**Product:** a reusable mechanical lug that ends one stranded power cable and bolts it to a busbar or terminal pad.

**Who needs it and why**
- Panel builders and electricians who connect feeders in panels, switches and transformers.
- They want one lug for many cable sizes, fitted with ordinary hand tools, without crimping or solder.
- It must come undone for equipment changes and be used again.

**Must fit**
- One class B stranded conductor, copper or aluminium, from 4 AWG (21 mm², 5.9 mm across) to 500 kcmil (253 mm², 20.7 mm across).
- A flat pad with one 3/8 in or M10 bolt, and washers up to 25 mm across.
- The fitter's 3/8 in hex key on a torque wrench. The tightening torque for that key is 42.4 N·m (375 in·lb).

**Electrical**
- 600 V; 430 A continuous with the largest copper cable.
- Conductors running at up to 90 °C.
- UL 486A-486B, class AL9CU.

**Size and mass**
- No more than 80 mm long and 45 mm wide.
- The lug no higher than 65 mm above the pad, even while the cable is being put in.
- Under 150 g.

**Duty and environment**
- Dry, indoor equipment.
- The grip on the cable must survive daily warming and cooling without retightening.

**Volume and cost**
- 50,000 a year.
- Factory cost of at most $3.00 each, finished and packed.

# The design

**What the cable range asks for**

The largest conductor has twelve times the metal of the smallest, and both must be gripped by the same lug at the same torque. The 500 kcmil cable sets the size of the opening and the current path. The 4 AWG cable sets how far the clamp must reach, and how little space may be left when it gets there. Bare strands splay, so I give the 20.7 mm conductor a round bore of 23.25 mm.

A screw pressing straight onto the strands is the simplest clamp that can be undone. With a friction factor of about 0.17, 42.4 N·m on a 20.64 mm thread gives 42.4 / (0.17 × 0.02064) = 12 kN. Friction varies, so I allow for 10 to 16 kN.

**One headless screw over an L-shaped block**

The layout is a tall barrel for the cable and a low tongue for the bolt. Two screws in line would spread the grip. But two of this size, with 4.8 mm of metal before, between and after them, need a barrel of about 56 mm. With a 41.2 mm tongue that makes 97 mm, against 80 allowed. One screw needs a 30.2 mm barrel and the lug is 71.4 mm long.

A cap screw is easy to buy, but its head can't follow it into the barrel. To reach a 4 AWG cable it needs about 30 mm below the head. With its tip lifted clear of the bore, 31.6 mm above the pad, even a 10 mm head would end above 71 mm. A headless screw sinks into its own hole. Mine is 23.7 mm long and stands 55.3 mm above the pad when the bore is clear.

A loose pressure pad under the screw would spare the strands. It adds a piece, and it loses the scrubbing by the turning nose that breaks the strands' oxide. I leave it out.

**Closing on the smallest cable**

The screw is 13/16-16 UN, narrow enough to pass down inside the bore. With no cable, the 17.6 mm rim of its nose lands on the bore's flanks. If the nose were flat, the space left under it would be about 49 mm², and a 21 mm² cable could spread out and stay loose. So the nose is a dome of 12.5 mm radius, close to the bore's own 11.6 mm. That leaves under 10 mm² open, and the cable always stops the screw first. The gap narrows towards the rim, which gathers the strands in the middle. An 8.5 mm flat on the tip keeps the nose short.

Above the rim, the thread tapers over 2.3 mm, about as steeply as the bore's flanks, so that it stays clear of them.

**Keeping enough thread**

The bore's centre is 20 mm above the pad and the barrel is 39.7 mm high, which leaves a roof of 8.1 mm. When the nose is clear of the bore, 2.2 mm of full thread still holds the screw, or 1.4 turns. A pitch twice as coarse would leave less than one turn.

On 4 AWG the screw is deep in the barrel. The tapped thread carries on down the bore's side walls, so engagement is about 1 mm fore and aft and 7 mm at the sides, 3.6 mm on average. Shear is 12,000 / (π × 19 × 0.7 × 3.6) = 80 MPa, or 106 MPa at 16 kN. The metal yields in shear at about 139 MPa. The screw's top chamfer is only 1 mm long for this reason: at 2.3 mm, like the lead, no thread would be left fore and aft.

The lead angle is 1.5 degrees, far below the friction angle, so the screw locks itself.

**Aluminium for both pieces**

The lug holds just under 47 cm³ of metal. In copper that is 415 g, and at roughly $9 a kilogram the metal alone costs more than the whole $3.00. In aluminium 6061-T6 it is 126 g.

A steel screw would be stronger, but it grows less than the body. Over a 60 K rise, 20 mm of steel falls short of aluminium by 11 × 10⁻⁶ × 20 × 60 = 0.013 mm. The side walls are the spring that holds the clamp, and at 12 kN they stretch only 12,000 × 23.25 / (69,000 × 448) = 0.009 mm, plus some bending. Much of the grip could go each time the lug warms. So the screw is 6061-T6 too.

That makes the key the hard case. If its pressure rises evenly from the middle of each flat to the corner, the peak is 2 × 42,400 / (length × 5.54²). With 9.5 mm of flats that is 290 MPa, above the 240 MPa yield. I make the socket 17 mm deep with a countersunk mouth, which leaves 15.3 mm of full flats and 180 MPa.

**Walls and tongue**

At 38.1 mm wide, the walls beside the bore are 7.4 mm thick. Their mean tension is 12,000 / (2 × 7.4 × 30.2) = 27 MPa, or 36 MPa at 16 kN, before bending.

I keep current density in the tongue below 2.3 A/mm². Beside the 10.5 mm bolt hole that calls for 430 / 2.3 / 27.6 = 6.8 mm of thickness. I use 7.5 mm, which gives 2.1 A/mm². The hole is 22.4 mm from the tongue's end and 18.8 mm from the barrel, so a 25 mm washer clears the barrel's face by 6.3 mm.

**Making 50,000 a year**

Milling the L from a solid block would turn some 50 cm³ into chips, more than the finished lug holds. Extruding along the cable would give the bore for nothing, but then 33 cm³ of barrel must be milled off above the tongue. I extrude the L across its width and saw slices. Only the holes are left to machine, and the bore removes just 13 cm³. The die needs rounded corners: 0.8 mm outside and 0.6 mm at the tongue's root.

Two set-ups do the machining. The bore is drilled from the back, with a 0.8 mm chamfer to lead the strands in. The screw hole and bolt hole are both made from above, with tapping last. The screw is cold formed from T4 wire with its socket punched, then thread rolled and aged to T6. That wastes far less metal than turning.

Both pieces are tumbled and get 8 µm of tin, so that they suit copper and aluminium cable. The threads are cut and rolled with room for the coat. Wax on the screw prevents galling.

Nothing is bought in. The bolt, washers and oxide inhibitor are the fitter's.

**Assembly**

Gauge the threads, bore and socket. Set the body with its tapped hole upward, start the waxed screw nose first, and run it in until its top is 2 mm below the barrel's face. Test samples for torque and pull-out, then pack.

**Check against the brief**

- Cable range: met for size. The bore passes 20.7 mm, and a 4 AWG cable stops the screw before it seats. Pull-out is to be tested.
- Bolt and washer: met, 10.5 mm hole and 6.3 mm to spare.
- Key and torque: the 3/8 in key fits, and presses 180 MPa against a yield of 240 MPa when fully seated. Carrying the full torque is to be tested.
- 430 A: 2.1 A/mm² at the tongue's narrowest section; temperature rise to be tested.
- 600 V, 90 °C, AL9CU: to be tested.
- Length and width: met, 71.4 and 38.1 mm.
- Height: met, 55.3 mm with the screw backed out to clear the bore.
- Mass: met, 126 g.
- Grip through daily cycles: to be tested. Copper cable, too, grows less than the body, by up to 6 × 10⁻⁶ × 20.7 × 60 = 0.007 mm. Whether the walls' spring, bending included, makes that up must be worked out first.
- Undone and used again: the layout allows it, once the crushed cable end is cut back. Thread wear over repeated use is to be tested.
- $3.00: not costed; quotes at 50,000 a year must settle it. Aluminium, the sawn extrusion, the cold-formed screw and having only two pieces serve it.

Some weak spots stay open. A half-seated key can strip the socket. The screw isn't captive, and comes out soon after the bore is clear. Fitting instructions, still to be written, must warn of both. It is delivered with its nose in the bore, so the fitter first backs it out 11 turns. Over a large cable it stands above the barrel, and like the whole lug it is live and bare, so the equipment must give the clearance, which the buyer has yet to confirm. Only friction under one bolt keeps the lug from turning. I must ask the buyer whether the pad can have a stop beside it. Wall bending comes on top of the tension I worked out, and the torque tests must cover it. Before release I must also calculate it at 16 kN, along with bending of the 8.4 mm floor under the bore.

design.py (build123d, millimetres) builds the pieces and their assembly, and ends with product, the parts list, where each made piece names the folder of its shop programs. Its other words: bodies: what moves as one, the first standing still; joints: a tree, each at 0 in the pose drawn; stops: copies that meet at the end of a range; order: each copy with the way it comes from, and how far; show: about six seconds of the product at work; stands: false if it is held, hung or bolted down; mounted: what a wall, door or bench holds; comes_out: pulls right out; yearly: how many are made in a year; spec: the ratings, loads, sizes and flows of such a product; tools: tool points with their payload.

FILE: design.py
"""Single-barrel, one-hole mechanical lug for one copper or aluminium cable, 4 AWG to 500 kcmil."""
import math

from build123d import *


# Lug body: a slice of an L-shaped extrusion, with the screw's axis at the origin
WIDTH = 38.1
LENGTH = 71.4
HEIGHT = 39.7
BARREL_LENGTH = 30.2
TONGUE_THICKNESS = 7.5
CORNER_RADIUS = 0.8
ROOT_RADIUS = 0.6
BORE_D = 23.25  # takes a stranded 500 kcmil conductor, 20.7 across
BORE_Z = 20
ENTRY_CHAMFER = 0.8  # leads the strands in at the back
BOLT_HOLE_D = 10.5  # one-hole lug for a 3/8 in or M10 stud
BOLT_HOLE_FROM_END = 22.4
BOLT_CSK_D = 11.2
THREAD_CSK_D = 22

# Thread of both pieces: 13/16-16 UN, ASME B1.1, class 2A/2B after plating; it locks itself
THREAD_D = 20.64
PITCH = IN / 16

# Wire screw, with the middle of its top face at the origin
SHANK_LENGTH = 20.8  # from the top face to the rim of the nose
END_D = 17.6  # top face and rim of the nose
TOP_CHAMFER = 1  # along the axis; short, so that the thread stays in the roof over a small cable
LEAD_LENGTH = 2.3  # the thread tapers to the rim as steeply as the bore's flanks, and stays clear of them
DOME_RADIUS = 12.5  # follows the bore, so that the gap narrows outward and gathers the strands
TIP_D = 8.5  # a flat that keeps the nose short; seated, it leaves half the section of 4 AWG open
SOCKET_AF = 9.6  # for a 3/8 in hex key, ASME B18.3
SOCKET_CSK_D = 13
SOCKET_DEPTH = 17  # deep, so that the key doesn't strip the aluminium
SOCKET_POINT = 1.5  # conical floor
SCREW_RECESS = 2  # under the barrel's top, as delivered

TIN_UM = 8
TORQUE_NM = 42.4  # rated tightening torque, 375 in lb
CLAMP_N = 12000  # on the cable at that torque; 10 to 16 kN, by the friction

BACK_Y = BARREL_LENGTH / 2
BOLT_HOLE_Y = BACK_Y - LENGTH + BOLT_HOLE_FROM_END
SCREW_Z = HEIGHT - SCREW_RECESS
RIM_Z = -SHANK_LENGTH
DOME_Z = RIM_Z + math.sqrt(DOME_RADIUS**2 - (END_D / 2)**2)  # the dome's centre
SCREW_LENGTH = math.sqrt(DOME_RADIUS**2 - (TIP_D / 2)**2) - DOME_Z


def extruded_section():
    with BuildSketch(Plane.YZ) as section:
        with Locations((BACK_Y, 0)):
            Rectangle(BARREL_LENGTH, HEIGHT, align=(Align.MAX, Align.MIN))
            Rectangle(LENGTH, TONGUE_THICKNESS, align=(Align.MAX, Align.MIN))
        root, *corners = section.vertices().sort_by_distance((-BARREL_LENGTH / 2, TONGUE_THICKNESS, 0))
        fillet(corners, CORNER_RADIUS)
        fillet(section.vertices().sort_by_distance(root)[0], ROOT_RADIUS)
    return section.sketch


def make_lug_body():
    with BuildPart() as body:
        extrude(extruded_section(), amount=WIDTH / 2, both=True)
        # Cable bore, right through the barrel from a chamfered mouth at the back
        with Locations(Plane((0, BACK_Y, BORE_Z), z_dir=(0, 1, 0))):
            CounterSinkHole(BORE_D / 2, BORE_D / 2 + ENTRY_CHAMFER, counter_sink_angle=90)
        # Tapped hole; its thread runs out down the bore's side walls
        with Locations((0, 0, HEIGHT)):
            CounterSinkHole(THREAD_D / 2, THREAD_CSK_D / 2, HEIGHT - BORE_Z, counter_sink_angle=90)
        # Bolt hole in the tongue
        with Locations((0, BOLT_HOLE_Y, TONGUE_THICKNESS)):
            CounterSinkHole(BOLT_HOLE_D / 2, BOLT_CSK_D / 2, counter_sink_angle=90)
    return body.part


def make_wire_screw():
    hanging = (Align.CENTER, Align.CENTER, Align.MAX)
    with BuildPart() as screw:
        # Shank with a chamfered top, a tapered lead and a flat-tipped dome
        with BuildSketch(Plane.XZ):
            with BuildLine():
                Polyline((TIP_D / 2, -SCREW_LENGTH), (0, -SCREW_LENGTH), (0, 0), (END_D / 2, 0),
                         (THREAD_D / 2, -TOP_CHAMFER), (THREAD_D / 2, RIM_Z + LEAD_LENGTH), (END_D / 2, RIM_Z))
                RadiusArc((END_D / 2, RIM_Z), (TIP_D / 2, -SCREW_LENGTH), DOME_RADIUS)
            make_face()
        revolve(axis=Axis.Z)
        # Hex socket with a countersunk mouth and a conical floor
        with BuildSketch():
            RegularPolygon(SOCKET_AF / 2, 6, major_radius=False)
        extrude(amount=-SOCKET_DEPTH, mode=Mode.SUBTRACT)
        Cone(0, SOCKET_CSK_D / 2, SOCKET_CSK_D / 2, align=hanging, mode=Mode.SUBTRACT)
        with Locations((0, 0, -SOCKET_DEPTH)):
            Cone(0, SOCKET_AF / 2, SOCKET_POINT, align=hanging, mode=Mode.SUBTRACT)
    return screw.part


def screw_angle(rise):
    """Degrees anticlockwise that lift the screw by so many millimetres."""
    return round(360 * rise / PITCH)


THREAD_END_Z = BORE_Z + math.sqrt(BORE_D**2 - THREAD_D**2) / 2  # where the tapped thread runs out into the bore
SEAT_Z = BORE_Z - math.sqrt(BORE_D**2 - END_D**2) / 2  # where the rim of the nose meets the bore
OPEN = screw_angle(BORE_Z + BORE_D / 2 - (SCREW_Z - SCREW_LENGTH))  # the nose is clear of the bore
OFF = screw_angle(HEIGHT - (SCREW_Z + RIM_Z))  # the screw is off its thread
SEATED = screw_angle(SEAT_Z - (SCREW_Z + RIM_Z))  # with no cable in; 4 AWG stops the screw 0.5 or more above this

if __name__ == "__main__":
    assembly = Compound(children=[
        Location((0, 0, 0)) * make_lug_body(),  # Lug body-1
        Location((0, 0, SCREW_Z), (0, 0, 30)) * make_wire_screw(),  # Wire screw-1
    ])

product = {
    "name": "Single-barrel mechanical box lug, 4 AWG to 500 kcmil",
    "yearly": 50000,
    # Under the tin lie zincate and a copper strike, and the screw is waxed against galling
    "pieces": {
        "Lug body": {"folder": "lug_body", "material": "aluminium 6061-T6", "finish": "tin",
                     "threads": [{"male": False, "d": THREAD_D, "pitch": PITCH,
                                  "from": [0, 0, HEIGHT], "to": [0, 0, THREAD_END_Z]}]},
        # The screw is formed from T4 wire and then aged to T6
        "Wire screw": {"folder": "wire_screw", "material": "aluminium 6061-T6", "finish": "tin",
                       "threads": [{"male": True, "d": THREAD_D, "pitch": PITCH,
                                    "from": [0, 0, -TOP_CHAMFER], "to": [0, 0, RIM_Z + LEAD_LENGTH]}]},
    },
    "bodies": {"lug": ["Lug body-1"], "screw": ["Wire screw-1"]},
    "joints": [{"name": "clamp", "type": "screw", "on": "lug", "moves": "screw", "at": [0, 0, HEIGHT],
                "axis": [0, 0, 1], "pitch": PITCH, "range": [SEATED, OFF], "comes_out": True}],
    # In use the cable, which the fitter brings, stops the screw before it seats
    "stops": [{"joint": "clamp", "at": SEATED, "between": ["Wire screw-1", "Lug body-1"]}],
    "order": [{"put": ["Lug body-1"]},
              {"put": ["Wire screw-1"], "from": [0, 0, 1], "travel": 30}],
    "show": [{"move": {"clamp": OPEN}, "seconds": 2.5},
             {"move": {"clamp": SEATED}, "seconds": 3},
             {"move": {"clamp": 0}, "seconds": 0.8}],
    # It stands on its flat underside, but in use the fitter's bolt holds it to a bar
    "stands": False,
    "mounted": ["Lug body-1"],
    "spec": {
        "size": [WIDTH, LENGTH, HEIGHT], "grams": 126,
        # The current is that of 500 kcmil copper at 90 C; the fault rating is the equipment's
        "volts": 600, "amps": 430, "hz": 60, "ka": 10, "watts_lost": 4,
        "mates": [["Lug body-1", "lug M10", [0, BOLT_HOLE_Y, 0], [0, 0, -1]]],
        "swap": {"pull": [0, 0, 1], "grip": "Lug body-1", "live": False, "tools": True},
        # The hand pulls 140 N on a 12 in wrench; travel is the nose's, in millimetres
        "work": [{"drive": "clamp", "by": "hand", "out": "clamp",
                  "travel": round((OPEN - SEATED) / 360 * PITCH, 1), "newtons": CLAMP_N}],
        "loads": [{"joint": "clamp", "newton_metres": TORQUE_NM},
                  {"on": "Wire screw-1", "newtons": CLAMP_N, "way": [0, 0, 1], "at": [0, 0, SCREW_Z - SCREW_LENGTH]},
                  {"on": "Lug body-1", "newtons": CLAMP_N, "way": [0, 0, -1], "at": [0, 0, BORE_Z - BORE_D / 2]}],
    },
}
